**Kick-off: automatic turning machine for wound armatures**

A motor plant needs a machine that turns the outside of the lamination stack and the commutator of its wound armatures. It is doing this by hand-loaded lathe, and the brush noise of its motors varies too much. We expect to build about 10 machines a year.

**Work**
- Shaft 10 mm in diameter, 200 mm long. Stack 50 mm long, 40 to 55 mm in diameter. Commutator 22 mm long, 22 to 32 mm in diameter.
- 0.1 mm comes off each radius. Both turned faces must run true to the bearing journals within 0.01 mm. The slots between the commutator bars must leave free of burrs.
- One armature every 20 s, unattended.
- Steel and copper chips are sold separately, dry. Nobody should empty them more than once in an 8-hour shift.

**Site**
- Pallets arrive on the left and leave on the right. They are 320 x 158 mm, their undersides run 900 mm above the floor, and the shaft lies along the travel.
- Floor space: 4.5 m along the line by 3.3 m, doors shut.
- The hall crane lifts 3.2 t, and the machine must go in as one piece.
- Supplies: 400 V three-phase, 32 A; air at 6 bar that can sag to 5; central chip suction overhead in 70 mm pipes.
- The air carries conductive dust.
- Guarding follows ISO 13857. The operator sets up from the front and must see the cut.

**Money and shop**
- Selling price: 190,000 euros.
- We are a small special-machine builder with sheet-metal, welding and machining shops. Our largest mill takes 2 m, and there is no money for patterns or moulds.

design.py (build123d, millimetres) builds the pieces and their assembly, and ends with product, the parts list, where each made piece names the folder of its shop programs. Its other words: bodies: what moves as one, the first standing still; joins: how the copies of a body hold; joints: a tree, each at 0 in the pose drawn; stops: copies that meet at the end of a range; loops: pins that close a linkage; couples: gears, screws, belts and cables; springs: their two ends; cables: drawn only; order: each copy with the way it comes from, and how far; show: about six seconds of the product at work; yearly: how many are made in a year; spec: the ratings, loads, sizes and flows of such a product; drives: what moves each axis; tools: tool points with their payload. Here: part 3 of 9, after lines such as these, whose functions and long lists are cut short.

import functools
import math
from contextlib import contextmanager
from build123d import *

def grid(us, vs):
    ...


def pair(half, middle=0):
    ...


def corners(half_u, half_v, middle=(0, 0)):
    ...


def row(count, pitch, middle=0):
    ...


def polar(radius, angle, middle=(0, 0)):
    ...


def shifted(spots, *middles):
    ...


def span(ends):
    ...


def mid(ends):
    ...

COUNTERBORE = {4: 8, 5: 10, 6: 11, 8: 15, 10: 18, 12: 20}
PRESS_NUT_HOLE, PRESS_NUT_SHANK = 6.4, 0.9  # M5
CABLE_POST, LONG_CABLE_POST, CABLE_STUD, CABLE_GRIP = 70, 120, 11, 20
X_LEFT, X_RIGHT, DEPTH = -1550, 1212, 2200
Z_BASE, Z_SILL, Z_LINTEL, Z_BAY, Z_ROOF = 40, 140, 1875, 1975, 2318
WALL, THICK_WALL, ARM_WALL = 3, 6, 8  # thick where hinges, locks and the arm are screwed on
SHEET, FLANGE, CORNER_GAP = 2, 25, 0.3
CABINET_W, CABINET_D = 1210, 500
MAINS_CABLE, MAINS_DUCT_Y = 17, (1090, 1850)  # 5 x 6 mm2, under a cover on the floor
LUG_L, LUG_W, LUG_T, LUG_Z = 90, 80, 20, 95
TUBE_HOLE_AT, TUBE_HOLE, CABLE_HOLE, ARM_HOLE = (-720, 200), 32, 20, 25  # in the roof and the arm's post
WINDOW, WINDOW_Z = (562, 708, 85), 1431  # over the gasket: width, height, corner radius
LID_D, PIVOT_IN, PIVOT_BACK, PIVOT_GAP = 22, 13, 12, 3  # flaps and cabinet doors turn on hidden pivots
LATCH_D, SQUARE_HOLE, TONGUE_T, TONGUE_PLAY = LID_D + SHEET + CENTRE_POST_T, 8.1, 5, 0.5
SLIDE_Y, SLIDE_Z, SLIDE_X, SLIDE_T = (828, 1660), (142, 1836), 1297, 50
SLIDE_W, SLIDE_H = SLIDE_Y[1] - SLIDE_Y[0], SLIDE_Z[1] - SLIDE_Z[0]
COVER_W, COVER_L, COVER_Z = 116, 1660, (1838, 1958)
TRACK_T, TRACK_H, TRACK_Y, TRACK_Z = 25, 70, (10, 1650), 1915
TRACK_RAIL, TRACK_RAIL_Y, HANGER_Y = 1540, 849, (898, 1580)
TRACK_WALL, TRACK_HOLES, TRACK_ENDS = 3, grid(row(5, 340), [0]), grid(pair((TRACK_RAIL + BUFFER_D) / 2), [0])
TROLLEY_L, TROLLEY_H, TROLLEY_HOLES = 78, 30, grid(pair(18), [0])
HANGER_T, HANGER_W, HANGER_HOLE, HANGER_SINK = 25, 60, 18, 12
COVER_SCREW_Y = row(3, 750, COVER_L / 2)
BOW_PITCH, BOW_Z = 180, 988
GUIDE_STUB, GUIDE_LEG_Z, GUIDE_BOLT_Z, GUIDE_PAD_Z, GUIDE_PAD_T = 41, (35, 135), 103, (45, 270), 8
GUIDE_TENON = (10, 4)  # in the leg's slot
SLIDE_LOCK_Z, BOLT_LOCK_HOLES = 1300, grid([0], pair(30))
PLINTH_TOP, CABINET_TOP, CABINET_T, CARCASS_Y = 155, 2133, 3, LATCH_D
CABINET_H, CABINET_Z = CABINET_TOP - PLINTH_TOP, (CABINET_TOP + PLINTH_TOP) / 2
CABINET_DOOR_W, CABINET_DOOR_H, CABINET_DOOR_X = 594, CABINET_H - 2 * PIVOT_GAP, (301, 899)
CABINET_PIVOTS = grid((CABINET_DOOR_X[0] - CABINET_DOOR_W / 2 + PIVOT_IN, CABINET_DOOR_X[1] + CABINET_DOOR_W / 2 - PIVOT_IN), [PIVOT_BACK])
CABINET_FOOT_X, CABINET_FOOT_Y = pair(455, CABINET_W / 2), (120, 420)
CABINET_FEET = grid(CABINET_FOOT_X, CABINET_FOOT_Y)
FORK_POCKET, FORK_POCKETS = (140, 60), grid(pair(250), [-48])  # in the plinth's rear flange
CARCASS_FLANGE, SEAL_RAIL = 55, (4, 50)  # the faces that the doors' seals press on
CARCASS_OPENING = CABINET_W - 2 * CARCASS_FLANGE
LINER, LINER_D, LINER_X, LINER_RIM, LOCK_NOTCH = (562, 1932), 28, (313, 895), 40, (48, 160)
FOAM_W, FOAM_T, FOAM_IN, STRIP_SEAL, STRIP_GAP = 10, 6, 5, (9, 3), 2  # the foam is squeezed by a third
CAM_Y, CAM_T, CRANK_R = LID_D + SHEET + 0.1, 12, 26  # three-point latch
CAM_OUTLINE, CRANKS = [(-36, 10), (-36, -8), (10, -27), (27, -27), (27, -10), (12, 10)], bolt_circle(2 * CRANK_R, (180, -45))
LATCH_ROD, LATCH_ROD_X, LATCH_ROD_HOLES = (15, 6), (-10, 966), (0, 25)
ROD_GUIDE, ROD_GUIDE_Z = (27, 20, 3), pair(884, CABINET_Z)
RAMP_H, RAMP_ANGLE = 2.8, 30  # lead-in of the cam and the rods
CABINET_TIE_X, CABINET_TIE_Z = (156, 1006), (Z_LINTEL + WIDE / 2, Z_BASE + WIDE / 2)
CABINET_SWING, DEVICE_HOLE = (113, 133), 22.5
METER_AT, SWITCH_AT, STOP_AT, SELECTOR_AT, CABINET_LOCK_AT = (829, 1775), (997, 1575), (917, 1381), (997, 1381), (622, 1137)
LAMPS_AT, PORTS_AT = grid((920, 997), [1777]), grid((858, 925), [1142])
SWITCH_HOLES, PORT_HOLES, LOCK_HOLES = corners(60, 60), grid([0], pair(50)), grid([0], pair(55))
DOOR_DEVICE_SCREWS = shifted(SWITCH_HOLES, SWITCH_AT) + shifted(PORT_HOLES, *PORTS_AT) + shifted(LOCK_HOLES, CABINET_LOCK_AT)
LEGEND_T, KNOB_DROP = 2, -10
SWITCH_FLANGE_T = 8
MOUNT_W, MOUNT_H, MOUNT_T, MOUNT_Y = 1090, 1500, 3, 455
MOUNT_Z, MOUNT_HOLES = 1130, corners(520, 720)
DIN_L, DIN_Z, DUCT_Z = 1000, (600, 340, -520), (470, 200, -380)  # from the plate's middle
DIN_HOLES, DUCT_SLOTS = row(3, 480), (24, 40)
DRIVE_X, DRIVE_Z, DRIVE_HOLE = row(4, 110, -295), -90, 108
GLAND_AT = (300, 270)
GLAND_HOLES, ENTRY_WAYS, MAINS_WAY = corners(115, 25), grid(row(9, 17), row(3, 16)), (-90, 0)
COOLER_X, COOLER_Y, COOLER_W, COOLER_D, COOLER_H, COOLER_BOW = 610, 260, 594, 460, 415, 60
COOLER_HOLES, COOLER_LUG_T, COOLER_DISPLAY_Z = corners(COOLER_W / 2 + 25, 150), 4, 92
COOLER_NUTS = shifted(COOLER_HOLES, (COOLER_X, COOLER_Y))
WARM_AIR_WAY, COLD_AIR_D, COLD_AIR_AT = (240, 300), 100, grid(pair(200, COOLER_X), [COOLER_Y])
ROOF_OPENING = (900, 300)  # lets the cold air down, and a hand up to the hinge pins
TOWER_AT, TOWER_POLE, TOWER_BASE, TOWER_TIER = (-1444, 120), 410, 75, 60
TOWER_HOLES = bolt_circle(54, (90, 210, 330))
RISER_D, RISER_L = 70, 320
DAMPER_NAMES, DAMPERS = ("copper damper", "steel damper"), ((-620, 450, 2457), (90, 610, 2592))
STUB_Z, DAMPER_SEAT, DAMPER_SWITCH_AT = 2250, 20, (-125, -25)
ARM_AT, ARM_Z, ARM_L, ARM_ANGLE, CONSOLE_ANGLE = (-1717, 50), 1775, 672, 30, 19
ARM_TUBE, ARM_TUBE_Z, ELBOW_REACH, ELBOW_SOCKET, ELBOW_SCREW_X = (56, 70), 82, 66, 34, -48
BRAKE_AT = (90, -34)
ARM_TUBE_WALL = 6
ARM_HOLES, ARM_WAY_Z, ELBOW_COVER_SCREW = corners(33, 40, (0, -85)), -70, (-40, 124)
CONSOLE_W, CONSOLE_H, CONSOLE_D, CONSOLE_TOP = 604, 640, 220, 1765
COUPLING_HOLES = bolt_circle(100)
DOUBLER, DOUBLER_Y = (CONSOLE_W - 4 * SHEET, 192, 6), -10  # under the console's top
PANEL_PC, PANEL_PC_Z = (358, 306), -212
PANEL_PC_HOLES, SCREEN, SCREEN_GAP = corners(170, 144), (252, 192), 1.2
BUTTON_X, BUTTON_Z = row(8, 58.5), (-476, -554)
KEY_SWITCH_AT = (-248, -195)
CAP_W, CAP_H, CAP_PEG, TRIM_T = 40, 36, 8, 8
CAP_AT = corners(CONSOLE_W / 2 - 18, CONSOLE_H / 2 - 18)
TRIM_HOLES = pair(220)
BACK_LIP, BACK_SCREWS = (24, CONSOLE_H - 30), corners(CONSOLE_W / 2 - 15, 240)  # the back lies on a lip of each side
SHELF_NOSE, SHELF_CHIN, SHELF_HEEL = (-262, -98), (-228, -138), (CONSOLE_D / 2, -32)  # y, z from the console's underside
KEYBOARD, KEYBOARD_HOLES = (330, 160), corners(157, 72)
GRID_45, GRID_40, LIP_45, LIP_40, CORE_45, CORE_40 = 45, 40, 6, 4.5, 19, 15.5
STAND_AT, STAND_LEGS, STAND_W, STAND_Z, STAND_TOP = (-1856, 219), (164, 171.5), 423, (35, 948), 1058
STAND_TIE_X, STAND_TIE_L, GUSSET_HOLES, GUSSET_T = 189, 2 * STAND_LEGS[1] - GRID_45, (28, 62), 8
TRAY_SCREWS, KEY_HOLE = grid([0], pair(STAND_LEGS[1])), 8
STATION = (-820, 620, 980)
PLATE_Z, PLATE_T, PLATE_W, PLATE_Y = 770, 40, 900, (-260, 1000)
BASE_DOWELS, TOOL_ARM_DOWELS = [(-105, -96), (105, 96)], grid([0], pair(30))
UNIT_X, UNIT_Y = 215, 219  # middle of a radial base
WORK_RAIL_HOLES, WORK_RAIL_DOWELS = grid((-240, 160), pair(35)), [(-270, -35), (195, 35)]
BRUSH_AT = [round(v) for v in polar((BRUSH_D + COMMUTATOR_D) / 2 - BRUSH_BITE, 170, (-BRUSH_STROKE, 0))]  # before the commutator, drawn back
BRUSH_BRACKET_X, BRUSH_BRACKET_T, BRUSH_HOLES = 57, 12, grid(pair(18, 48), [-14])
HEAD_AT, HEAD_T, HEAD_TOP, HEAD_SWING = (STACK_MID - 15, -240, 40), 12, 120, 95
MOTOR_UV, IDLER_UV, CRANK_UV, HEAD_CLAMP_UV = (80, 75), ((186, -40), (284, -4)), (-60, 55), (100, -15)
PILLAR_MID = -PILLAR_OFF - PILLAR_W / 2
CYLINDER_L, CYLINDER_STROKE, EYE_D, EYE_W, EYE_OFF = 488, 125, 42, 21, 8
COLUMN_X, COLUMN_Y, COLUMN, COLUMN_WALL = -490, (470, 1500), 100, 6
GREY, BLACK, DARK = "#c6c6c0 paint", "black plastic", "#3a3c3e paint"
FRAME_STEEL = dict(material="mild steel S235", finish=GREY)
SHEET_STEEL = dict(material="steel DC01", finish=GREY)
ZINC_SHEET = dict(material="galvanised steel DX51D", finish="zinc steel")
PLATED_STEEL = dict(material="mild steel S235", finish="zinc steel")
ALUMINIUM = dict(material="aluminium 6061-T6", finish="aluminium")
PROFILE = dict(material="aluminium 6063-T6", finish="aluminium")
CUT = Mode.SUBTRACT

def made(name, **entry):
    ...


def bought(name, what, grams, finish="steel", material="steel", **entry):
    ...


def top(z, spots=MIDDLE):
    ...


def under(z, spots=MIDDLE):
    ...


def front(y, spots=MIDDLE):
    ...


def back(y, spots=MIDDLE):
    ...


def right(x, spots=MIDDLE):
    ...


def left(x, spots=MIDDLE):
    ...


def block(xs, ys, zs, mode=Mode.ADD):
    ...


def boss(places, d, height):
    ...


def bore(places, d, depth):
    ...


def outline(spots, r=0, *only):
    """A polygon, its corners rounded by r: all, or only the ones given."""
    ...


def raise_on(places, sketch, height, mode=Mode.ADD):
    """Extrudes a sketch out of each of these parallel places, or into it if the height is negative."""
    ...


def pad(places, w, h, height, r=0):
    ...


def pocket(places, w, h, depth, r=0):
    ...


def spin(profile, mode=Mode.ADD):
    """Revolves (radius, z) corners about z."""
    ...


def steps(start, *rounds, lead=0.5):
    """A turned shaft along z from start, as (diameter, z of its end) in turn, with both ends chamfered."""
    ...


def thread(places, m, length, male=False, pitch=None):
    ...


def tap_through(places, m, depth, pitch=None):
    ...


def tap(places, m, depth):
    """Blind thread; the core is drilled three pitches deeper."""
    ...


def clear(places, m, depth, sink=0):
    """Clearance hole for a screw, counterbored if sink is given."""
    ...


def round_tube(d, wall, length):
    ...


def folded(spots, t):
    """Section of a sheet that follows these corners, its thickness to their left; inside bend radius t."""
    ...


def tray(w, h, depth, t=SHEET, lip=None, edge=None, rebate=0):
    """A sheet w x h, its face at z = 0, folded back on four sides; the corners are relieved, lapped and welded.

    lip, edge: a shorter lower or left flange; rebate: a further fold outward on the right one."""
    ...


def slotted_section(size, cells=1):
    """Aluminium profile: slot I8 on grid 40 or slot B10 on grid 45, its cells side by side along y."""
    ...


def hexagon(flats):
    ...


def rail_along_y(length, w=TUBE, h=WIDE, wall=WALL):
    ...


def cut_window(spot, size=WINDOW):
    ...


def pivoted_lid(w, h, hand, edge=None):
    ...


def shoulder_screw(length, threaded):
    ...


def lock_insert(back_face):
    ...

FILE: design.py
@bought("Barrel nut", "thin nut M22 x 1.5", 8, "zinc steel")
def make_barrel_nut():
    with BuildPart() as p:
        raise_on(top(0), hexagon(27), 5)
        tap_through(top(5), 22, 5, 1.5)
    return p.part


HANGER_FACE = X_RIGHT + TRACK_T + TROLLEY_H
SLIDE_HANGER_HOLES = [(y + dy - mid(SLIDE_Y), HANGER_FACE + HANGER_T / 2 - SLIDE_X) for y in HANGER_Y for dy in pair(HANGER_HOLE)]
SLIDE_BOW_HOLES = grid(pair(BOW_PITCH / 2, BOW_Z - mid(SLIDE_Z)), [-SLIDE_T / 2])
SLIDE_KEEPER_HOLES = grid(pair(12, SLIDE_LOCK_Z - mid(SLIDE_Z)), [-SLIDE_T / 2])


@made("Sliding door", **SHEET_STEEL)
def make_sliding_door():
    with BuildPart() as p:
        tray(SLIDE_W, SLIDE_H, SLIDE_T)
        cut_window((0, WINDOW_Z - mid(SLIDE_Z)))
        clear(back(SLIDE_H / 2, SLIDE_HANGER_HOLES) + left(-SLIDE_W / 2, SLIDE_BOW_HOLES), 6, SHEET)
        clear(right(SLIDE_W / 2, SLIDE_KEEPER_HOLES), 5, SHEET)
    return p.part


@made("Door hanger", **ALUMINIUM)
def make_door_hanger():
    """Its origin is the middle of the trolley's face."""
    with BuildPart() as p:
        block(pair(HANGER_W / 2), (SLIDE_Z[1] - TRACK_Z, 25), (0, HANGER_T))
        clear(top(HANGER_T, TROLLEY_HOLES), 6, HANGER_T, HANGER_SINK)
        tap(front(SLIDE_Z[1] - TRACK_Z, grid(pair(HANGER_HOLE), [HANGER_T / 2])), 6, 16)
    return p.part


ROLLER_TRACK = "sliding door track 40 x 26 x 1540 with two roller trolleys"


@bought("Door track", ROLLER_TRACK, 3400, "zinc steel")
def make_door_track():
    with BuildPart() as p:
        raise_on(right(-TRACK_RAIL / 2), folded([(-10, 26), (-20, 26), (-20, 0), (20, 0), (20, 26), (10, 26)], TRACK_WALL), TRACK_RAIL)
        clear(top(TRACK_WALL, TRACK_HOLES), 6, TRACK_WALL)
    return p.part


@bought("Door trolley", ROLLER_TRACK, 380, "zinc steel")
def make_door_trolley():
    with BuildPart() as p:
        pad(right(-TROLLEY_L / 2, [(0, 15)]), 33.9, 15.9, TROLLEY_L, 3)
        block(pair(TROLLEY_L / 2), pair(9), (20, TROLLEY_H))
        block(pair(TROLLEY_L / 2), pair(20), (26.05, TROLLEY_H))
        tap_through(top(TROLLEY_H, TROLLEY_HOLES), 6, 15)
    return p.part


@made("Track cover", **SHEET_STEEL)
def make_track_cover():
    with BuildPart() as p:
        tray(COVER_L, span(COVER_Z), COVER_W, lip=20)
        clear(back(span(COVER_Z) / 2, [(y - COVER_L / 2, TRACK_T / 2 - COVER_W) for y in COVER_SCREW_Y]), 5, SHEET)
    return p.part


@bought("Bow handle", "bow handle 180, M6", 90, BLACK, "PA6-GF30")
def make_bow_handle():
    with BuildPart() as p:
        with BuildLine():
            FilletPolyline((-BOW_PITCH / 2, 0, 10), (-BOW_PITCH / 2, 0, 42), (BOW_PITCH / 2, 0, 42), (BOW_PITCH / 2, 0, 10), radius=22)
        with BuildSketch(Plane((-BOW_PITCH / 2, 0, 10))):
            RectangleRounded(16, 22, 6)
        sweep()
        feet = grid(pair(BOW_PITCH / 2), [0])
        pad(top(0, feet), 42, 32, 14, 10)
        tap_through(under(0, feet), 6, 12)
    return p.part


@made("Guide stub", **PROFILE)
def make_guide_stub():
    with BuildPart() as p:
        raise_on(top(0), slotted_section(GRID_45), GUIDE_STUB)
    return p.part


@made("Guide leg", **PROFILE)
def make_guide_leg():
    with BuildPart() as p:
        raise_on(top(0), slotted_section(GRID_45), span(GUIDE_LEG_Z))
        tap_through(under(0), 12, 40)
        clear(right(GRID_45 / 2, [(0, GUIDE_BOLT_Z - GUIDE_LEG_Z[0])]), 6, GRID_45)
    return p.part


@made("Guide pad", material="mild steel S235", finish="white paint")
def make_guide_pad():
    """Keeps the sliding door's foot from swinging out, and its tenon keeps it upright; its origin is its screw hole."""
    with BuildPart() as p:
        pad(top(0, [(0, mid(GUIDE_PAD_Z) - GUIDE_BOLT_Z)]), GRID_45, span(GUIDE_PAD_Z), GUIDE_PAD_T, 4)
        block(pair(GUIDE_TENON[0] / 2), [z - GUIDE_BOLT_Z for z in (GUIDE_PAD_Z[0], GUIDE_LEG_Z[1])], (-GUIDE_TENON[1], 0))
        clear(top(GUIDE_PAD_T), 6, GUIDE_PAD_T + GUIDE_TENON[1])
    return p.part


# ================================================================ cabinet
def on_cabinet_plan(spots):
    return shifted(spots, (-CABINET_W / 2, -CABINET_D / 2))


def on_cabinet_door(spots):
    return shifted(spots, (-CABINET_DOOR_X[1], -CABINET_Z))


@made("Cabinet plinth", **SHEET_STEEL)
def make_cabinet_plinth():
    with BuildPart() as p:
        tray(CABINET_W, CABINET_D, PLINTH_TOP - Z_BASE, CABINET_T)
        tap_through(top(0, on_cabinet_plan(CABINET_PIVOTS)), 8, CABINET_T, 1)
        clear(top(0, on_cabinet_plan(CABINET_FEET)), 16, CABINET_T)
        pocket(back(CABINET_D / 2, FORK_POCKETS), *FORK_POCKET, CABINET_T, 8)
        tap_through(back(CABINET_D / 2, [(x - CABINET_W / 2, CABINET_TIE_Z[1] - PLINTH_TOP) for x in CABINET_TIE_X]), 6, CABINET_T)
    return p.part


@made("Plinth beam", **FRAME_STEEL)
def make_plinth_beam():
    """Welded under the deck and to both long flanges, it carries the cabinet on two feet."""
    with BuildPart() as p:
        pad(top(0), LUG_W, CABINET_D - 4 * CABINET_T, LUG_T)
        tap_through(top(LUG_T, [(0, y - CABINET_D / 2) for y in CABINET_FOOT_Y]), 16, LUG_T)
    return p.part


@made("Cabinet side", **SHEET_STEEL)
def make_cabinet_side():
    with BuildPart() as p:
        tray(CABINET_D - CARCASS_Y, CABINET_H, CARCASS_FLANGE)
    return p.part


@made("Seal rail", **FRAME_STEEL)
def make_seal_rail():
    """Stands on z = 0 between the sides' flanges."""
    with BuildPart() as p:
        pad(top(0), CARCASS_OPENING, *SEAL_RAIL)
    return p.part


@made("Cabinet back", **SHEET_STEEL)
def make_cabinet_back():
    entry = (CABINET_W / 2 - GLAND_AT[0], GLAND_AT[1] - CABINET_Z)
    with BuildPart() as p:
        raise_on(right(-CARCASS_OPENING / 2), folded([(CABINET_H / 2, -FLANGE), (CABINET_H / 2, 0), (-CABINET_H / 2, 0), (-CABINET_H / 2, -FLANGE)], SHEET), CARCASS_OPENING)
        clear(top(0, [(CABINET_W / 2 - x, CABINET_TIE_Z[0] - CABINET_Z) for x in CABINET_TIE_X]), 6, SHEET)
        pocket(top(0, [entry]), 210, 50, SHEET, 5)
        tap_through(top(0, shifted(GLAND_HOLES, entry)), 4, SHEET)
    return p.part


@made("Cabinet roof", **SHEET_STEEL)
def make_cabinet_roof():
    with BuildPart() as p:
        pad(top(0), CABINET_W, CABINET_D, CABINET_T, 3)
        tap_through(under(0, on_cabinet_plan(CABINET_PIVOTS)), 8, CABINET_T, 1)
        pocket(top(CABINET_T, on_cabinet_plan([(COOLER_X, COOLER_Y)])), *ROOF_OPENING, CABINET_T, 10)
    return p.part


@made("Cabinet header", **SHEET_STEEL)
def make_cabinet_header():
    with BuildPart() as p:
        tray(CABINET_W, CABINET_D, Z_ROOF + SHEET - CABINET_TOP - CABINET_T)
        pocket(top(0, on_cabinet_plan([(COOLER_X, COOLER_Y)])), *WARM_AIR_WAY, SHEET, 10)
        bore(top(0, on_cabinet_plan(COLD_AIR_AT)), COLD_AIR_D, SHEET)
        bore(top(0, on_cabinet_plan(COOLER_NUTS)), PRESS_NUT_HOLE, SHEET)
    return p.part


@made("Left cabinet door", **SHEET_STEEL)
def make_left_cabinet_door():
    with BuildPart() as p:
        pivoted_lid(CABINET_DOOR_W, CABINET_DOOR_H, -1)
    return p.part


@made("Right cabinet door", **SHEET_STEEL)
def make_right_cabinet_door():
    with BuildPart() as p:
        pivoted_lid(CABINET_DOOR_W, CABINET_DOOR_H, 1, LID_D - STRIP_GAP)
        bore(top(0, on_cabinet_door([*LAMPS_AT, STOP_AT, SELECTOR_AT, CABINET_LOCK_AT, SWITCH_AT])), DEVICE_HOLE, SHEET)  # 22 hole
        pocket(top(0, on_cabinet_door([METER_AT])), 45.5, 45.5, SHEET)  # cutout 45.5
        pocket(top(0, on_cabinet_door(PORTS_AT)), 46, 82, SHEET, 3)
        clear(top(0, on_cabinet_door(DOOR_DEVICE_SCREWS)), 4, SHEET)
    return p.part


@made("Door liner", **SHEET_STEEL)
def make_door_liner():
    """Welded into a cabinet door, it boxes the rim and carries the seal; the hinge lies toward -x."""
    with BuildPart() as p:
        tray(*LINER, LINER_D - SHEET)
        pocket(top(0, [(-LOCK_NOTCH[0] / 2, 0)]), LINER[0] - 2 * LINER_RIM - LOCK_NOTCH[0], LINER[1] - 2 * LINER_RIM, SHEET, 20)
        pocket(top(0, [(LINER[0] / 2, 0)]), 2 * LOCK_NOTCH[0], LOCK_NOTCH[1], LINER_D, 5)
    return p.part


FOAM_HALF = LINER[1] / 2 - FOAM_IN


def door_seal(reach):
    """Runs round three sides of a liner, and on toward the other door, reach from the liner's middle."""
    start = FOAM_IN - LINER[0] / 2
    block((start, reach), pair(FOAM_HALF), (0, FOAM_T))
    block((start + FOAM_W, reach), pair(FOAM_HALF - FOAM_W), (0, FOAM_T), CUT)


@bought("Left door seal", "foam gasket 10 x 6, self-adhesive, 3050 long, with two end pads", 28, "black rubber", "foam")
def make_left_door_seal():
    ends = (CABINET_DOOR_X[0] + CABINET_DOOR_W / 2 + SHEET - LINER_X[0], span(LINER_X) - LINER[0] / 2 - 0.5)
    with BuildPart() as p:
        door_seal(ends[1])
        pad(under(0, grid([mid(ends)], pair(FOAM_HALF - FOAM_W / 2))), span(ends), FOAM_W, LINER_D - LID_D - SHEET)  # pads on the rebate
    return p.part


@bought("Right door seal", "foam gasket 10 x 6, self-adhesive, 3020 long", 27, "black rubber", "foam")
def make_right_door_seal():
    with BuildPart() as p:
        door_seal(LINER[0] / 2)
    return p.part


@bought("Rebate seal", "foam gasket 9 x 3, self-adhesive", 7, "black rubber", "foam")
def make_rebate_seal():
    with BuildPart() as p:
        pad(top(0), STRIP_SEAL[0], LINER[1], STRIP_SEAL[1])
    return p.part


PLATE_POST = CABINET_D - SHEET - MOUNT_Y - MOUNT_T


@made("Plate spacer", **FRAME_STEEL)
def make_plate_spacer():
    """An upright tube that stiffens the cabinet's back and carries the mounting plate."""
    with BuildPart() as p:
        rail_along_y(MOUNT_H + 400, PLATE_POST, PLATE_POST, THICK_WALL)
        tap_through(top(PLATE_POST / 2, grid([0], pair(MOUNT_HOLES[-1][1]))), 6, THICK_WALL)
    return p.part


@made("Mounting plate", **ZINC_SHEET)
def make_mounting_plate():
    with BuildPart() as p:
        pad(under(0), MOUNT_W, MOUNT_H, MOUNT_T, 5)
        clear(top(0, MOUNT_HOLES), 6, MOUNT_T)
        bore(top(0, grid(pair(400), [MOUNT_H / 2 - 40])), 30, MOUNT_T)  # for lifting hooks
        tap_through(top(0, grid(DIN_HOLES, DIN_Z + DUCT_Z) + grid(DRIVE_X, pair(DRIVE_HOLE, DRIVE_Z))), 5, MOUNT_T)
    return p.part


@bought("Top-hat rail", "DIN rail 35 x 7.5 x 1000", 330, "zinc steel")
def make_top_hat_rail():
    half = [(13.5, 0), (13.5, 6.5), (17.5, 6.5), (17.5, 7.5), (12.5, 7.5), (12.5, 1)]
    with BuildPart() as p:
        raise_on(right(-DIN_L / 2), outline(half + [(-u, v) for u, v in half[::-1]]), DIN_L)
        clear(top(1, grid(DIN_HOLES, [0])), 5, 1)
    return p.part


@bought("Wiring duct", "wiring duct 60 x 60 x 1000", 450, "#8b9094 plastic", "PVC")
def make_wiring_duct():
    with BuildPart() as p:
        pad(top(0), DIN_L, 60, 60)
        pocket(top(60), DIN_L, 56, 58)
        pocket(top(60, grid(row(*DUCT_SLOTS), [0])), 8, 60, 45)
        clear(top(2, grid(DIN_HOLES, [0])), 5, 2)
    return p.part


def rail_clip(w):
    """DIN rail 35 x 7.5."""
    block(pair(w / 2), pair(17.55), (6.45, 7.5), CUT)
    block(pair(w / 2), pair(17), (3, 6.45), CUT)


def rail_device(w, h, depth, ways):
    """A housing that clips on the 35 mm rail, with a row of terminals above and below; z = 0 is the mounting plate."""
    with BuildPart() as p:
        pad(top(3), w, h, 0.7 * depth)
        pad(top(3), w, 0.55 * h, depth)
        rail_clip(w)
        bore(top(3 + 0.7 * depth, grid(row(ways, w / ways), pair(0.39 * h))), 4, 5)
    return p.part


@bought("Circuit breaker", "circuit breaker 3-pole 400 V C16", 350, "white plastic", "PA6")
def make_circuit_breaker():
    return rail_device(54, 85, 70, 3)


@bought("Main breaker", "circuit breaker 3-pole 400 V C32", 350, "white plastic", "PA6")
def make_main_breaker():
    return rail_device(54, 85, 70, 3)


@bought("Contactor", "safety contactor 3-pole 400 V 25 A, coil 24 V", 550, "#55595c plastic", "PA6")
def make_contactor():
    return rail_device(45, 85, 100, 4)


@bought("Motor starter", "motor starter 400 V with motor breaker 0.4 A, coil 24 V", 400, "#55595c plastic", "PA6")
def make_motor_starter():
    return rail_device(45, 97, 92, 3)


@bought("Power supply", "power supply 400 V to 24 V 10 A", 1100, "aluminium", "aluminium")
def make_power_supply():
    return rail_device(70, 125, 125, 5)


@bought("Fuse strip", "four-channel electronic fuse 24 V, 2 to 6 A", 160, "#8b9094 plastic", "PA6")
def make_fuse_strip():
    return rail_device(45, 90, 70, 4)


@bought("Controller", "motion controller 24 V with input and output cards", 1900, "#44525a plastic", "PC-ABS")
def make_controller():
    return rail_device(320, 125, 120, 16)


@bought("Safety relay", "safety relay 24 V, two channels, with standstill delay", 300, "#e6c217 plastic", "PA6")
def make_safety_relay():
    return rail_device(45, 100, 115, 4)


@bought("Terminal strip", "terminal block, 30 ways of 4 mm2, 400 V", 300, "#8b9094 plastic", "PA6")
def make_terminal_strip():
    return rail_device(186, 56, 45, 30)


@bought("Mains terminals", "terminal block, 5 ways of 10 mm2, 400 V, with warning covers", 140, "#8b9094 plastic", "PA6")
def make_mains_terminals():
    return rail_device(52, 56, 45, 5)


@bought("Earth terminals", "strip of 12 earth terminals 6 mm2", 260, "#6aa632 plastic", "PA6")
def make_earth_terminals():
    return rail_device(98, 56, 45, 12)


@bought("Servo drive", "two-axis servo drive 400 V, 750 W an axis, with safe torque off and one-cable motor connection", 2900, "#2f3336 plastic", "aluminium")
def make_servo_drive():
    with BuildPart() as p:
        pad(top(0), 80, 2 * DRIVE_HOLE + 18, 4)
        pad(top(4), 80, 190, 190, 3)
        pad(top(194, grid([-18], (-55, 0, 55))), 18, 42, 12)
        pocket(top(194, [(18, 65)]), 28, 18, 1)
        clear(top(4, grid([0], pair(DRIVE_HOLE))), 5, 4)
    return p.part


@bought("Cable entry", "split cable entry frame with grommets and strain relief, IP54", 180, BLACK, "PA6-GF30")
def make_cable_entry():
    with BuildPart() as p:
        pad(top(0), 250, 70, 16, 5)
        bore(top(16, ENTRY_WAYS), 13, 16)
        bore(top(16, [MAINS_WAY]), MAINS_CABLE + 1, 16)
        clear(top(16, GLAND_HOLES), 4, 16)
    return p.part


def device_barrel():
    """22 device: the threaded barrel behind the panel."""
    boss(under(0), 22, 18)
    thread(top(0), 22, 18, male=True, pitch=1)


def legend_plate(z):
    pad(top(z, [(0, 9.5)]), 31, 51, LEGEND_T, 4)
    pocket(top(z + LEGEND_T, [(0, 25)]), 27, 15, 0.6)


def push_button(knob=False, legend=False):
    with BuildPart() as p:
        if legend:
            legend_plate(-LEGEND_T)
        spin([(0, 0), (14.5, 0), (14.5, 7), (13, 9), (11.5, 9), (11, 12), (0, 13)])
        if knob:
            pad(top(9), 7, 27, 17, 3)
        device_barrel()
    return p.part


@bought("Green button", "illuminated push button 22, green, 24 V", 20, "#0f8a6c plastic", "PC")
def make_green_button():
    return push_button()


@bought("Red button", "illuminated push button 22, red, 24 V", 20, "#c01f28 plastic", "PC")
def make_red_button():
    return push_button()


@bought("White button", "illuminated push button 22, white, 24 V", 20, "white plastic", "PC")
def make_white_button():
    return push_button()


@bought("Blue button", "illuminated push button 22, blue, 24 V", 20, "#22348c plastic", "PC")
def make_blue_button():
    return push_button()


@bought("Black button", "push button 22, black, 24 V, with legend holder", 23, BLACK, "PC")
def make_black_button():
    return push_button(legend=True)


@bought("Plain button", "push button 22, black, 24 V", 20, BLACK, "PC")
def make_plain_button():
    return push_button()


@bought("Selector", "selector switch 22, 24 V, with legend holder", 28, BLACK, "PC")
def make_selector():
    return push_button(knob=True, legend=True)


@bought("Emergency stop", "emergency stop button 22, mushroom 40, 24 V", 45, "#c01f28 plastic", "PC")
def make_emergency_stop():
    with BuildPart() as p:
        spin([(0, 0), (15, 0), (15, 12), (11, 14), (11, 24), (20, 26), (20, 34), (15, 39), (0, 41)])
        device_barrel()
    return p.part


@bought("Stop collar", "yellow backing disc 60 for emergency stop", 6, "#e6c217 plastic", "ABS")
def make_stop_collar():
    with BuildPart() as p:
        round_tube(60, (60 - DEVICE_HOLE) / 2, LEGEND_T)
    return p.part


@bought("Legend holder", "legend holder 30 x 50", 3, "#2a2a2c plastic", "ABS")
def make_legend_holder():
    with BuildPart() as p:
        legend_plate(0)
        bore(top(LEGEND_T), DEVICE_HOLE, LEGEND_T)
    return p.part


@bought("Contact block", "contact block with ring nut for 22 mm devices, 24 V", 25, "#55595c plastic", "PA6")
def make_contact_block():
    with BuildPart() as p:
        boss(top(0), 29, 8)
        pad(top(8), 30, 40, 36, 2)
        tap_through(under(0), 22, 17, 1)
    return p.part


@bought("Hour meter", "hour meter 48, 24 V, with bezel 60", 70, "#2a2a2c plastic", "ABS")
def make_hour_meter():
    with BuildPart() as p:
        pad(top(0), 60, 60, 5, 3)
        pad(top(5), 48, 48, 2, 2)
        pocket(top(7, [(0, 4)]), 30, 9, 1)
        pad(under(0), 45, 45, 35)
        pad(under(-SHEET), 46.5, 12, 3)
    return p.part

MAIN_SWITCH = "main switch 3-pole 400 V 40 A, door mounted, lockable, with detents"


@bought("Main switch", MAIN_SWITCH, 900, "#2c2c30 plastic", "PA6-GF30")
def make_main_switch():
    with BuildPart() as p:
        pad(top(0), 176, 172, 9, 4)
        pad(top(9), 122, 118, 14, 5)
        pocket(top(9, [(0, -73)]), 84, 18, 1)
        boss(under(0), 22, 14)
        bore(top(23, [(0, KNOB_DROP)]), 12, 15)
        tap_through(under(0, SWITCH_HOLES), 4, 8)
    return p.part


@bought("Switch knob", MAIN_SWITCH, 60, "#b3261e plastic", "PA6-GF30")
def make_switch_knob():
    with BuildPart() as p:
        steps(-14, (11.9, 0), (54, 10))
        pad(top(10), 72, 15, 20, 6)
    return p.part


@bought("Switch collar", MAIN_SWITCH, 10, "#e6c217 plastic", "PA6-GF30")
def make_switch_collar():
    with BuildPart() as p:
        round_tube(70, 7.5, 7)
    return p.part


@bought("Switch block", "contact block of the main switch, 3-pole 400 V 40 A, with terminal shrouds", 450, "#55595c plastic", "PA6")
def make_switch_block():
    with BuildPart() as p:
        pad(top(0), 136, 136, SWITCH_FLANGE_T, 4)
        pad(top(0), 90, 100, 74, 3)
        bore(under(0), 22.2, 14)
        clear(top(SWITCH_FLANGE_T, SWITCH_HOLES), 4, SWITCH_FLANGE_T)
    return p.part


@bought("Service port", "front panel interface with flap, Ethernet and USB ports", 160, "#8f877a plastic", "PC")
def make_service_port():
    with BuildPart() as p:
        pad(top(0), 64, 120, 10, 5)
        pad(top(10, [(0, -5)]), 58, 104, 12, 5)
        boss(right(-29, [(52, 14)]), 14, 58)
        boss(top(22, [(0, -42)]), 26, 4)
        pocket(top(26, [(0, -42)]), 3, 16, 2)
        pad(under(0), 45, 81, 30, 3)
        tap_through(under(0, PORT_HOLES), 4, 8)
    return p.part


CABINET_LOCK = "cabinet lock with plate, square insert and detent"


@bought("Lock plate", CABINET_LOCK, 90, "#bdbdb8 plastic", "zinc")
def make_lock_plate():
    with BuildPart() as p:
        pad(top(0), 32, 144, 10, 4)
        pocket(top(10, [(0, 52)]), 16, 22, 0.6, 2)
        boss(under(0), 22, LID_D + SHEET)
        bore(top(10), 12, LATCH_D + 10)
        bore(top(10), 18, 14)
        tap_through(under(0, LOCK_HOLES), 4, 8)
    return p.part


@bought("Cabinet lock insert", CABINET_LOCK, 20, "black paint", "zinc")
def make_cabinet_lock_insert():
    return lock_insert(CAM_Y)


def ramp(places, length):
    """Cuts a lead-in on the edge that runs along the place's z, the metal lying toward its -x and -y."""
    raise_on(places, outline([(0, 0), (-RAMP_H / math.tan(math.radians(RAMP_ANGLE)), 0), (0, -RAMP_H)]), length, CUT)


@made("Latch cam", **PLATED_STEEL)
def make_latch_cam():
    """Its tongue rides up behind the left door's rebate, and its two cranks shoot the rods."""
    with BuildPart() as p:
        raise_on(top(0), outline(CAM_OUTLINE, 4), -CAM_T)
        ramp(right(CAM_OUTLINE[0][0], [(CAM_OUTLINE[0][1], 0)]), 3 * CRANK_R)
        bore(under(-CAM_T), COUNTERBORE[8], CAM_T - TONGUE_T)
        pocket(top(0), SQUARE_HOLE, SQUARE_HOLE, TONGUE_T)
        tap_through(under(-CAM_T, CRANKS), 5, CAM_T)
    return p.part


@made("Latch rod", **PLATED_STEEL)
def make_latch_rod():
    """Its tip rides up behind a seal rail and draws the doors onto their foam; the upper rod hangs on the first hole, the lower on the second."""
    w, t = LATCH_ROD
    with BuildPart() as p:
        block(LATCH_ROD_X, pair(w / 2), (-t, 0))
        ramp(front(w / 2, [(LATCH_ROD_X[1], 0)]), w)
        bore(top(0, grid(LATCH_ROD_HOLES, [0])), 6.1, t)
    return p.part


@made("Rod guide", **SHEET_STEEL)
def make_rod_guide():
    """Stands on the door's liner with its edge y = 0."""
    (w, h, t), lane = ROD_GUIDE, CAM_Y + CAM_T + LATCH_ROD[1] / 2 - LINER_D
    with BuildPart() as p:
        raise_on(top(-t / 2), outline([(-w / 2, 0), (w / 2, 0), (w / 2, h), (-w / 2, h)], 3, *grid(pair(w / 2), [h])), t)
        pocket(top(t / 2, [(0, lane)]), LATCH_ROD[0] + 0.8, LATCH_ROD[1] + 0.4, t)
    return p.part


@bought("Crank screw", "shoulder screw 6 x 6, M5", 5, "blackened steel")
def make_crank_screw():
    return shoulder_screw(LATCH_ROD[1], 8)


@bought("Rating plate", "rating plate 105 x 157, self-adhesive", 35, "white paint", "aluminium")
def make_rating_plate():
    with BuildPart() as p:
        pad(top(0), 105, 157, 0.8, 3)
    return p.part


@bought("Warning sign", "voltage warning sign 146, self-adhesive", 12, "#e6c217 plastic", "PVC")
def make_warning_sign():
    with BuildPart() as p:
        raise_on(top(0), outline([(-73, 0), (73, 0), (73, 28), (0, 154), (-73, 28)], 3), 0.8)
    return p.part


@bought("Cooler", "roof-mounted cabinet cooler 400 V, 1000 W of cooling, 550 W", 42000, "#c9c4c0 paint")
def make_cooler():
    base, nose = 30, -COOLER_D / 2
    with BuildPart() as p:
        with BuildSketch(Plane.XY.offset(base + 4)):
            with BuildLine():
                ThreePointArc((-COOLER_W / 2, nose), (0, nose - COOLER_BOW), (COOLER_W / 2, nose))
                Line((-COOLER_W / 2, nose), (COOLER_W / 2, nose))
            make_face()
        extrude(amount=COOLER_H - 4)
        pocket(front(nose - COOLER_BOW, grid(row(3, 120), row(11, 22, 282))), 114, 12, COOLER_BOW - 10)  # grille
        pocket(front(nose - COOLER_BOW, [(0, COOLER_DISPLAY_Z)]), 80, 37, 12)
        pad(top(0), COOLER_W + 20, COOLER_D + 16, base, 4)
        pad(top(base), COOLER_W, COOLER_D, COOLER_H)
        louvres = grid(row(3, 120), row(8, 22, 325))
        pocket(right(COOLER_W / 2, louvres), 100, 8, 6)
        pocket(left(-COOLER_W / 2, louvres), 100, 8, 6)
        pad(top(0, COOLER_HOLES), 40, 40, COOLER_LUG_T, 4)
        clear(top(COOLER_LUG_T, COOLER_HOLES), 5, COOLER_LUG_T)
    return p.part


@bought("Cooler display", "roof-mounted cabinet cooler 400 V, 1000 W of cooling, 550 W", 100, BLACK, "PC")
def make_cooler_display():
    with BuildPart() as p:
        pad(top(0), 80, 37, 13)
        pocket(top(13, [(-12, 0)]), 42, 20, 1)
        boss(top(13, corners(7, 8, (25, 0))), 9, 1)
    return p.part


# ================================================================ roof fittings
TOWER = "signal tower 70, 24 V, three lamps, on a pole with foot"


@bought("Tower pole", TOWER, 350, "aluminium", "aluminium")
def make_tower_pole():
    with BuildPart() as p:
        spin([(8, 10), (14, 4), (14, 0), (35, 0), (35, 5), (18, 5), (16, 70), (12.5, 70), (12.5, TOWER_POLE + 15), (8, TOWER_POLE + 15)])
        thread(top(TOWER_POLE + 15), 25, 15, male=True, pitch=1.5)
        clear(top(5, TOWER_HOLES), 4, 5)
    return p.part


@bought("Tower base", TOWER, 150, BLACK, "PA6")
def make_tower_base():
    with BuildPart() as p:
        steps(0, (72, TOWER_BASE), lead=3)
        tap_through(under(0), 25, 16, 1.5)
        tap_through(top(TOWER_BASE), 50, 9, 1.5)
    return p.part


def tower_lamp(last=False):
    with BuildPart() as p:
        steps(-8, (50, 0), (66, 4), (72, TOWER_TIER), lead=1.5)
        thread(top(0), 50, 8, male=True, pitch=1.5)
        if not last:
            tap_through(top(TOWER_TIER), 50, 9, 1.5)
    return p.part


@bought("White lamp", TOWER, 80, "#e4e2d2 plastic", "PC")
def make_white_lamp():
    return tower_lamp()


@bought("Green lamp", TOWER, 80, "#0b5a58 plastic", "PC")
def make_green_lamp():
    return tower_lamp()


@bought("Red lamp", TOWER, 80, "#a3201c plastic", "PC")
def make_red_lamp():
    return tower_lamp(last=True)


def pipe(length):
    with BuildPart() as p:
        round_tube(RISER_D, 2, length)
    return p.part


@made("Short stub", **FRAME_STEEL)
def make_short_stub():
    return pipe(DAMPERS[0][2] - DAMPER_SEAT - STUB_Z)


@made("Long stub", **FRAME_STEEL)
def make_long_stub():
    return pipe(DAMPERS[1][2] - DAMPER_SEAT - STUB_Z)


@made("Riser", material="mild steel S235", finish="white paint")
def make_riser():
    return pipe(RISER_L)


@bought("Riser elbow", "cast pipe elbow 70 with socket and spigot", 900, "white paint", "aluminium")
def make_riser_elbow():
    with BuildPart() as p:
        with BuildLine():
            FilletPolyline((0, 0, 0), (0, 0, 75), (220, 0, 75), radius=50)
        with BuildSketch():
            Circle(RISER_D / 2 + 3)
            Circle(RISER_D / 2 - 2, mode=CUT)
        sweep()
        spin([(RISER_D / 2 + 0.1, -30), (46, -30), (46, 12), (RISER_D / 2, 12), (RISER_D / 2, 0), (RISER_D / 2 + 0.1, 0)])
        tap_through(back(46, [(0, -15)]), 6, 12)
    return p.part


DAMPER = "butterfly damper 70 with pneumatic vane actuator, 5 N m at 6 bar"


@bought("Damper", DAMPER, 2300, "aluminium", "aluminium")
def make_damper():
    with BuildPart() as p:
        steps(-50, (92, 50), lead=2)
        boss(front(-30), 40, 50)
        pad(front(-75), 104, 104, 14, 14)
        boss(front(-89), 108, 70)
        pad(front(-120), 112, 112, 10, 24)
        boss(front(-159), 84, 18)
        boss(front(-177), 50, 24)
        boss(front(-130, corners(42, 42)), 10, 6)
        bore(front(-201), 30, 6)
        bore(top(50), RISER_D - 4, 100)
        bore(top(50) + under(-50), RISER_D + 0.2, 50 - DAMPER_SEAT)
        bore(back(40), 8, 140)
        tap_through(back(46, grid([0], pair(35))), 6, 12)
        tap_through(right(56, [DAMPER_SWITCH_AT]), 4, 10)
    return p.part


@bought("Damper disc", DAMPER, 120)
def make_damper_disc():
    with BuildPart() as p:
        boss(front(39.9), 7.9, 139.8)
        boss(right(-1), RISER_D - 4.1, 2)
    return p.part


@bought("Damper switch", "position switch 24 V for rotary actuators", 60, "#2f8fe0 plastic", "PA6")
def make_damper_switch():
    with BuildPart() as p:
        pad(top(0), 44, 62, 34, 12)
        clear(top(34), 4, 34, 22)
    return p.part


# ================================================================ console and arm
WALL_JOINT, PANEL_JOINT = "support arm wall joint with friction brake", "support arm panel coupling with friction brake"


def swivel_seat(depth):
    bore(top(0), 60, depth)


@bought("Wall bracket", WALL_JOINT, 1500, GREY, "aluminium")
def make_wall_bracket():
    """Its origin is the top of the swivel."""
    reach = X_LEFT - ARM_AT[0]
    with BuildPart() as p:
        for z, nose, w in ((-18, -58, 104), (-45, -30, 76), (-80, -8, 52), (-122, 70, 36)):
            with BuildSketch(Plane.XY.offset(z)), Locations(((nose + reach - 20) / 2, 0)):
                RectangleRounded(reach - 20 - nose, w, 0.45 * w)
        loft()
        steps(-20, (136, 0), lead=3)
        block((40, reach), pair(17), (-112, -10))
        pad(left(reach, [(0, -72)]), 96, 130, 12, 10)
        pocket(left(reach - 60, [(y + math.copysign(12, y), z) for y, z in ARM_HOLES]), 40, 16, 48, 7)
        clear(left(reach - 12, ARM_HOLES), 8, 12)
        swivel_seat(40)
        block((-14, 40), pair(9), (ARM_WAY_Z + 6, -40), CUT)  # cable way
        block((4, reach), pair(9), pair(9, ARM_WAY_Z), CUT)
        bore(right(reach, [(0, ARM_WAY_Z)]), ARM_HOLE + 4, 5)  # takes the grommet's lip
        boss(front(-10, [BRAKE_AT]), 26, 40)
        tap_through(front(-50, [BRAKE_AT]), 8, 14)
    return p.part


@bought("Brake knob", "knurled knob 30 with stud M8", 25, BLACK, "PA6")
def make_brake_knob():
    with BuildPart() as p:
        steps(-12, (8, 0), (18, 6), (30, 18), lead=1)
        thread(top(0), 8, 12, male=True)
    return p.part


ELBOW_BACK = [(46, 30), (40, 66), (14, 104), (-24, 120), (-52, 122)]  # the line under the cover, the tube leaving toward -x


def elbow(spigot):
    with BuildPart() as p:
        with BuildSketch(Plane.XZ):
            with BuildLine():
                Spline(*ELBOW_BACK)
                Polyline(ELBOW_BACK[-1], (-52, 126), (-ELBOW_REACH, 126), (-ELBOW_REACH, 42), (-46, 30), (-46, 10), (46, 10), ELBOW_BACK[0])
            make_face()
        extrude(amount=35, both=True)
        spin([(0, -spigot), (29.95, -spigot), (29.95, 0), (66, 0), (66, 10), (58, 20), (40, 28), (0, 28)])
        pocket(left(-ELBOW_REACH, [(0, ARM_TUBE_Z)]), ARM_TUBE[0] + 0.2, ARM_TUBE[1] + 0.2, ELBOW_SOCKET, 14)
        clear(front(-35, [(ELBOW_SCREW_X, ARM_TUBE_Z)]) + back(35, [(ELBOW_SCREW_X, ARM_TUBE_Z)]), 6, 7)
        bore(under(-spigot), 40, spigot + 60)  # cable way
        block((-ELBOW_REACH, 16), pair(18), (52, 96), CUT)
        tap_through(top(ELBOW_COVER_SCREW[1], [(ELBOW_COVER_SCREW[0], 0)]), 4, 7)
    return p.part


@bought("Wall elbow", WALL_JOINT, 1100, GREY, "aluminium")
def make_wall_elbow():
    return elbow(38)


@bought("Panel elbow", PANEL_JOINT, 1000, GREY, "aluminium")
def make_panel_elbow():
    return elbow(9)


@bought("Panel flange", PANEL_JOINT, 350, GREY, "aluminium")
def make_panel_flange():
    height = ARM_Z - CONSOLE_TOP
    with BuildPart() as p:
        steps(-height, (136, 0), lead=1)
        swivel_seat(height)
        tap_through(under(-height, COUPLING_HOLES), 6, height - 1)
    return p.part


@bought("Elbow cover", "cover for support arm elbows", 40, "#45423f plastic", "ABS")
def make_elbow_cover():
    with BuildPart() as p:
        with BuildSketch(Plane.XZ):
            with BuildLine():
                Spline(*ELBOW_BACK)
                outer = [(x + 6, z + 5) for x, z in ELBOW_BACK[:-1]] + [(ELBOW_BACK[-1][0], ELBOW_BACK[-1][1] + 6)]
                Spline(*outer)
                Line(ELBOW_BACK[0], outer[0])
                Line(ELBOW_BACK[-1], outer[-1])
            make_face()
        extrude(amount=35, both=True)
        clear(top(ELBOW_COVER_SCREW[1] + 6, [(ELBOW_COVER_SCREW[0], 0)]), 4, 12, 6)
    return p.part


@made("Arm tube", material="aluminium 6063-T6", finish=GREY)
def make_arm_tube():
    length = ARM_L - 2 * (ELBOW_REACH - ELBOW_SOCKET)
    screws = grid(pair(ARM_L / 2 + ELBOW_SCREW_X), [0])
    with BuildPart() as p:
        pad(right(-length / 2), *ARM_TUBE, length, 14)
        pocket(right(length / 2), ARM_TUBE[0] - 2 * ARM_TUBE_WALL, ARM_TUBE[1] - 2 * ARM_TUBE_WALL, length, 8)
        tap_through(front(-ARM_TUBE[0] / 2, screws) + back(ARM_TUBE[0] / 2, screws), 6, ARM_TUBE_WALL)
    return p.part


CONSOLE_BUTTONS = [(x, z + CONSOLE_H / 2) for z in BUTTON_Z for x in BUTTON_X]
CONSOLE_SCREEN = (0, PANEL_PC_Z + CONSOLE_H / 2)
CONSOLE_SCREWS, TRIM_SCREWS = shifted(PANEL_PC_HOLES, CONSOLE_SCREEN), grid(pair(CAP_AT[-1][0]), TRIM_HOLES)
CONSOLE_PAINT = dict(material="steel DC01", finish="#b9b6ae paint")


@made("Console body", **CONSOLE_PAINT)
def make_console_body():
    side, (lip, length) = CONSOLE_W / 2, BACK_LIP
    with BuildPart() as p:
        tray(CONSOLE_W, CONSOLE_H, CONSOLE_D)
        pocket(under(-CONSOLE_D), CONSOLE_W, length + 2 * SHEET, 2 * SHEET + 0.5)  # relief of the lips' bends
        for turn in (0, 180):
            raise_on([Rot(0, 0, turn) * front(length / 2)[0]], folded([(side - lip, -CONSOLE_D), (side, -CONSOLE_D), (side, lip - CONSOLE_D)], SHEET), length)
        pocket(top(0, [CONSOLE_SCREEN]), PANEL_PC[0] - 36, PANEL_PC[1] - 36, SHEET, 3)
        bore(top(0, [*CONSOLE_BUTTONS, KEY_SWITCH_AT]), DEVICE_HOLE, SHEET)  # 22 hole
        clear(top(0, CONSOLE_SCREWS + TRIM_SCREWS), 4, SHEET)
        pocket(top(0, CAP_AT), CAP_PEG, CAP_PEG, SHEET, 1)
        bore(back(CONSOLE_H / 2, [(0, -CONSOLE_D / 2)]) + front(-CONSOLE_H / 2, [(0, -CONSOLE_D / 2)]), 50, SHEET)
        clear(back(CONSOLE_H / 2, shifted(COUPLING_HOLES, (0, -CONSOLE_D / 2))), 6, SHEET)
        tap_through(under(-CONSOLE_D, BACK_SCREWS), 4, SHEET)
    return p.part


@made("Console doubler", material="mild steel S235", finish=CONSOLE_PAINT["finish"])
def make_console_doubler():
    """Welded under the top and to the face and both sides, it takes the console's weight to the coupling."""
    with BuildPart() as p:
        pad(under(0, [(0, DOUBLER_Y)]), *DOUBLER, 3)
        bore(top(0), 50, DOUBLER[2])
        clear(top(0, COUPLING_HOLES), 6, DOUBLER[2])
    return p.part


@made("Console back", **CONSOLE_PAINT)
def make_console_back():
    with BuildPart() as p:
        pad(top(0), CONSOLE_W - 2 * SHEET, CONSOLE_H, SHEET, SHEET)
        clear(top(SHEET, BACK_SCREWS), 4, SHEET)
    return p.part


@bought("Console corner", "snap-in corner piece for operator housing", 15, "#45464a plastic", "PA6")
def make_console_corner():
    with BuildPart() as p:
        pad(top(0), CAP_W, CAP_H, TRIM_T + 3, 6)
        fillet(p.edges().group_by(Axis.Z)[-1], 4)
        pad(under(0), CAP_PEG, CAP_PEG, SHEET + 4, 1)
        pad(under(-SHEET), CAP_PEG + 0.8, CAP_PEG - 3, 2)
        pocket(under(-SHEET - 4), CAP_PEG - 3, CAP_PEG, SHEET + 4)
    return p.part


@made("Console trim", material="aluminium 6063-T6", finish="#c4c1bb paint")
def make_console_trim():
    length = 2 * CAP_AT[-1][1] - CAP_H - 1
    with BuildPart() as p:
        pad(top(0), CAP_W - 4, length, TRIM_T + 2)
        fillet(p.edges().filter_by(Axis.Y).group_by(Axis.Z)[-1], 7)
        tap(under(0, grid([0], TRIM_HOLES)), 4, 6.5)
    return p.part


SHELF_ROOT = (-CONSOLE_D / 2, 0)
SHELF_W = CONSOLE_W - 2 * SHEET
SHELF_SLOPE = math.degrees(math.atan2(SHELF_ROOT[1] - SHELF_NOSE[1], SHELF_ROOT[0] - SHELF_NOSE[0]))
SHELF_SEAM = polar(20, math.degrees(math.atan2(SHELF_HEEL[1] - SHELF_CHIN[1], SHELF_HEEL[0] - SHELF_CHIN[0])), SHELF_CHIN)
ON_SHELF = Pos(0, (SHELF_ROOT[0] + SHELF_NOSE[0]) / 2, SHELF_NOSE[1] / 2) * Rot(SHELF_SLOPE, 0, 0)
SHELF_PAINT = dict(material="steel DC01", finish="#cfccc0 paint")


@made("Shelf top", **SHELF_PAINT)
def make_shelf_top():
    with BuildPart() as p:
        raise_on(right(-SHELF_W / 2), folded([(SHELF_ROOT[0] + FLANGE, 0), SHELF_ROOT, SHELF_NOSE, SHELF_CHIN, SHELF_SEAM], SHEET), SHELF_W)
        tap_through([ON_SHELF * s for s in top(0, KEYBOARD_HOLES)], 4, SHEET)
        bore([ON_SHELF], 30, SHEET)
    return p.part


@made("Shelf pan", **SHELF_PAINT)
def make_shelf_pan():
    with BuildPart() as p:
        raise_on(right(-SHELF_W / 2), folded([SHELF_SEAM, SHELF_HEEL, (SHELF_HEEL[0], 0)], SHEET), SHELF_W)
    return p.part


@made("Shelf cheek", **SHELF_PAINT)
def make_shelf_cheek():
    with BuildPart() as p:
        raise_on(top(0), outline([SHELF_ROOT, SHELF_NOSE, SHELF_CHIN, SHELF_HEEL, (SHELF_HEEL[0], 0)], 2), SHEET)
    return p.part


PANEL_COMPUTER = "operator panel 12 inch with keys, 24 V 40 W"


@bought("Operator panel", PANEL_COMPUTER, 4200, "#d4d3cd plastic", "aluminium")
def make_operator_panel():
    with BuildPart() as p:
        pad(top(0), *PANEL_PC, 9, 5)
        pad(under(0), PANEL_PC[0] - 38, PANEL_PC[1] - 38, 70, 3)
        pocket(top(9, [(0, 3)]), *SCREEN, 3)
        pocket(top(9, [(0, 135)]), 340, 7, 1)
        pad(top(9, grid(pair(143), row(8, 21, 16)) + grid(pair(152), row(3, 19, -108))), 16, 12, 1)
        pad(top(9, grid(row(8, 32), [-139])), 14, 8, 1)
        pad(top(9, grid(row(10, 25), pair(7, -114))), 21, 11, 1.5)  # function keys
        tap_through(under(0, PANEL_PC_HOLES), 4, 7)
    return p.part


@bought("Screen", PANEL_COMPUTER, 300, "#26211f plastic", "glass")
def make_screen():
    with BuildPart() as p:
        pad(top(0), SCREEN[0] - 2 * SCREEN_GAP, SCREEN[1] - 2 * SCREEN_GAP, 2)
    return p.part


@bought("Keyboard", "panel keyboard with touch pad, 5 V", 780, "#d4d3cd plastic", "aluminium")
def make_keyboard():
    with BuildPart() as p:
        pad(top(0), *KEYBOARD, 5, 5)
        pocket(top(5, [(122, -5)]), 52, 60, 0.6, 3)
        pad(top(5, grid(row(12, 19, -32), row(5, 19, -5))), 15, 15, 2.5)
        clear(top(5, KEYBOARD_HOLES), 4, 5)
    return p.part


# ================================================================ deposit stand
@made("Stand leg", **PROFILE)
def make_stand_leg():
    with BuildPart() as p:
        raise_on(top(0), slotted_section(GRID_45), span(STAND_Z))
        tap_through(under(0) + top(span(STAND_Z)), 12, 40)
    return p.part


@made("Stand rail", **PROFILE)
def make_stand_rail():
    with BuildPart() as p:
        raise_on(right(-STAND_W / 2), slotted_section(GRID_45), STAND_W)
        bore(top(GRID_45 / 2, grid(pair(STAND_LEGS[0]), [0])), KEY_HOLE, GRID_45)  # the key reaches the central bolts through these
        bore(front(-GRID_45 / 2, grid(pair(STAND_TIE_X), [0])), KEY_HOLE, GRID_45)
    return p.part


@made("Stand tie", **PROFILE)
def make_stand_tie():
    with BuildPart() as p:
        raise_on(back(-STAND_TIE_L / 2), slotted_section(GRID_45), STAND_TIE_L)
        tap_through(front(-STAND_TIE_L / 2) + back(STAND_TIE_L / 2), 12, 40)
    return p.part


@made("Stand tray", material="steel DC01", finish=DARK)
def make_stand_tray():
    with BuildPart() as p:
        tray(STAND_W, 2 * STAND_LEGS[1] + GRID_45, STAND_TOP - STAND_Z[1] - GRID_45)
        clear(top(0, TRAY_SCREWS), 8, SHEET)
    return p.part


@bought("Central bolt", "central bolt M12 x 30 for profiles with slot 10", 32, "zinc steel")
def make_central_bolt():
    """Its head lies behind the lips of one profile's slot, its thread in the core of the other."""
    with BuildPart() as p:
        spin([(0, -30), (5, -30), (6, -29), (6, -8), (4.9, -7), (4.9, 0), (9.5, 0), (9.5, 2), (5.5, 6), (0, 6)])
        raise_on(top(6), hexagon(6), -4.5, CUT)
        thread(top(-8), 12, 22, male=True)
    return p.part


@bought("Profile cap", "end cap 45 x 45", 6, BLACK, "PA6")
def make_profile_cap():
    with BuildPart() as p:
        pad(top(0), GRID_45, GRID_45, 4, 3)
        boss(under(0), 10.24, 10)  # the peg has crush ribs
    return p.part


@bought("Gusset", "die-cast angle bracket 45 x 90 for slot 10", 110, "aluminium", "aluminium")
def make_gusset():
    """Its corner is the origin; the short leg lies along +x, the long one down."""
    with BuildPart() as p:
        raise_on(front(20), outline([(0, 0), (0, -88), (10, -88), (46, -10), (46, 0)]), 40)
        block((GUSSET_T, 46), pair(16), (-88, -GUSSET_T), CUT)
        clear(under(-GUSSET_T, [(GUSSET_HOLES[0], 0)]) + right(GUSSET_T, [(0, -GUSSET_HOLES[1])]), 8, GUSSET_T)
    return p.part


# ================================================================ bed
# Places of the units on the bed plate, from the station.
RADIAL_BASES = grid(pair(UNIT_X), [UNIT_Y])
PLATE_DOWELS = shifted([(-v, u) for u, v in BASE_DOWELS], *RADIAL_BASES) + WORK_RAIL_DOWELS
HEAD_FOOT_AT = (HEAD_AT[0] + PILLAR_MID, HEAD_AT[1])
COLUMNS = [(COLUMN_X - STATION[0], y - STATION[1]) for y in COLUMN_Y]
BRUSH_BRACKET_AT = (BRUSH_BRACKET_X, BRUSH_AT[0])
ANCHOR_Z = STATION[2] + HEAD_AT[2] + CRANK_UV[1] - CYLINDER_L
ANCHOR_X = HEAD_AT[0] - 25
HEAD_CABLE_AT, UNIT_CABLE_AT = (HEAD_AT[0] - HEAD_T - LONG_CABLE_POST, -PLATE_T / 2), (UNIT_Y, -PLATE_T / 2)  # clamps on the plate's edges
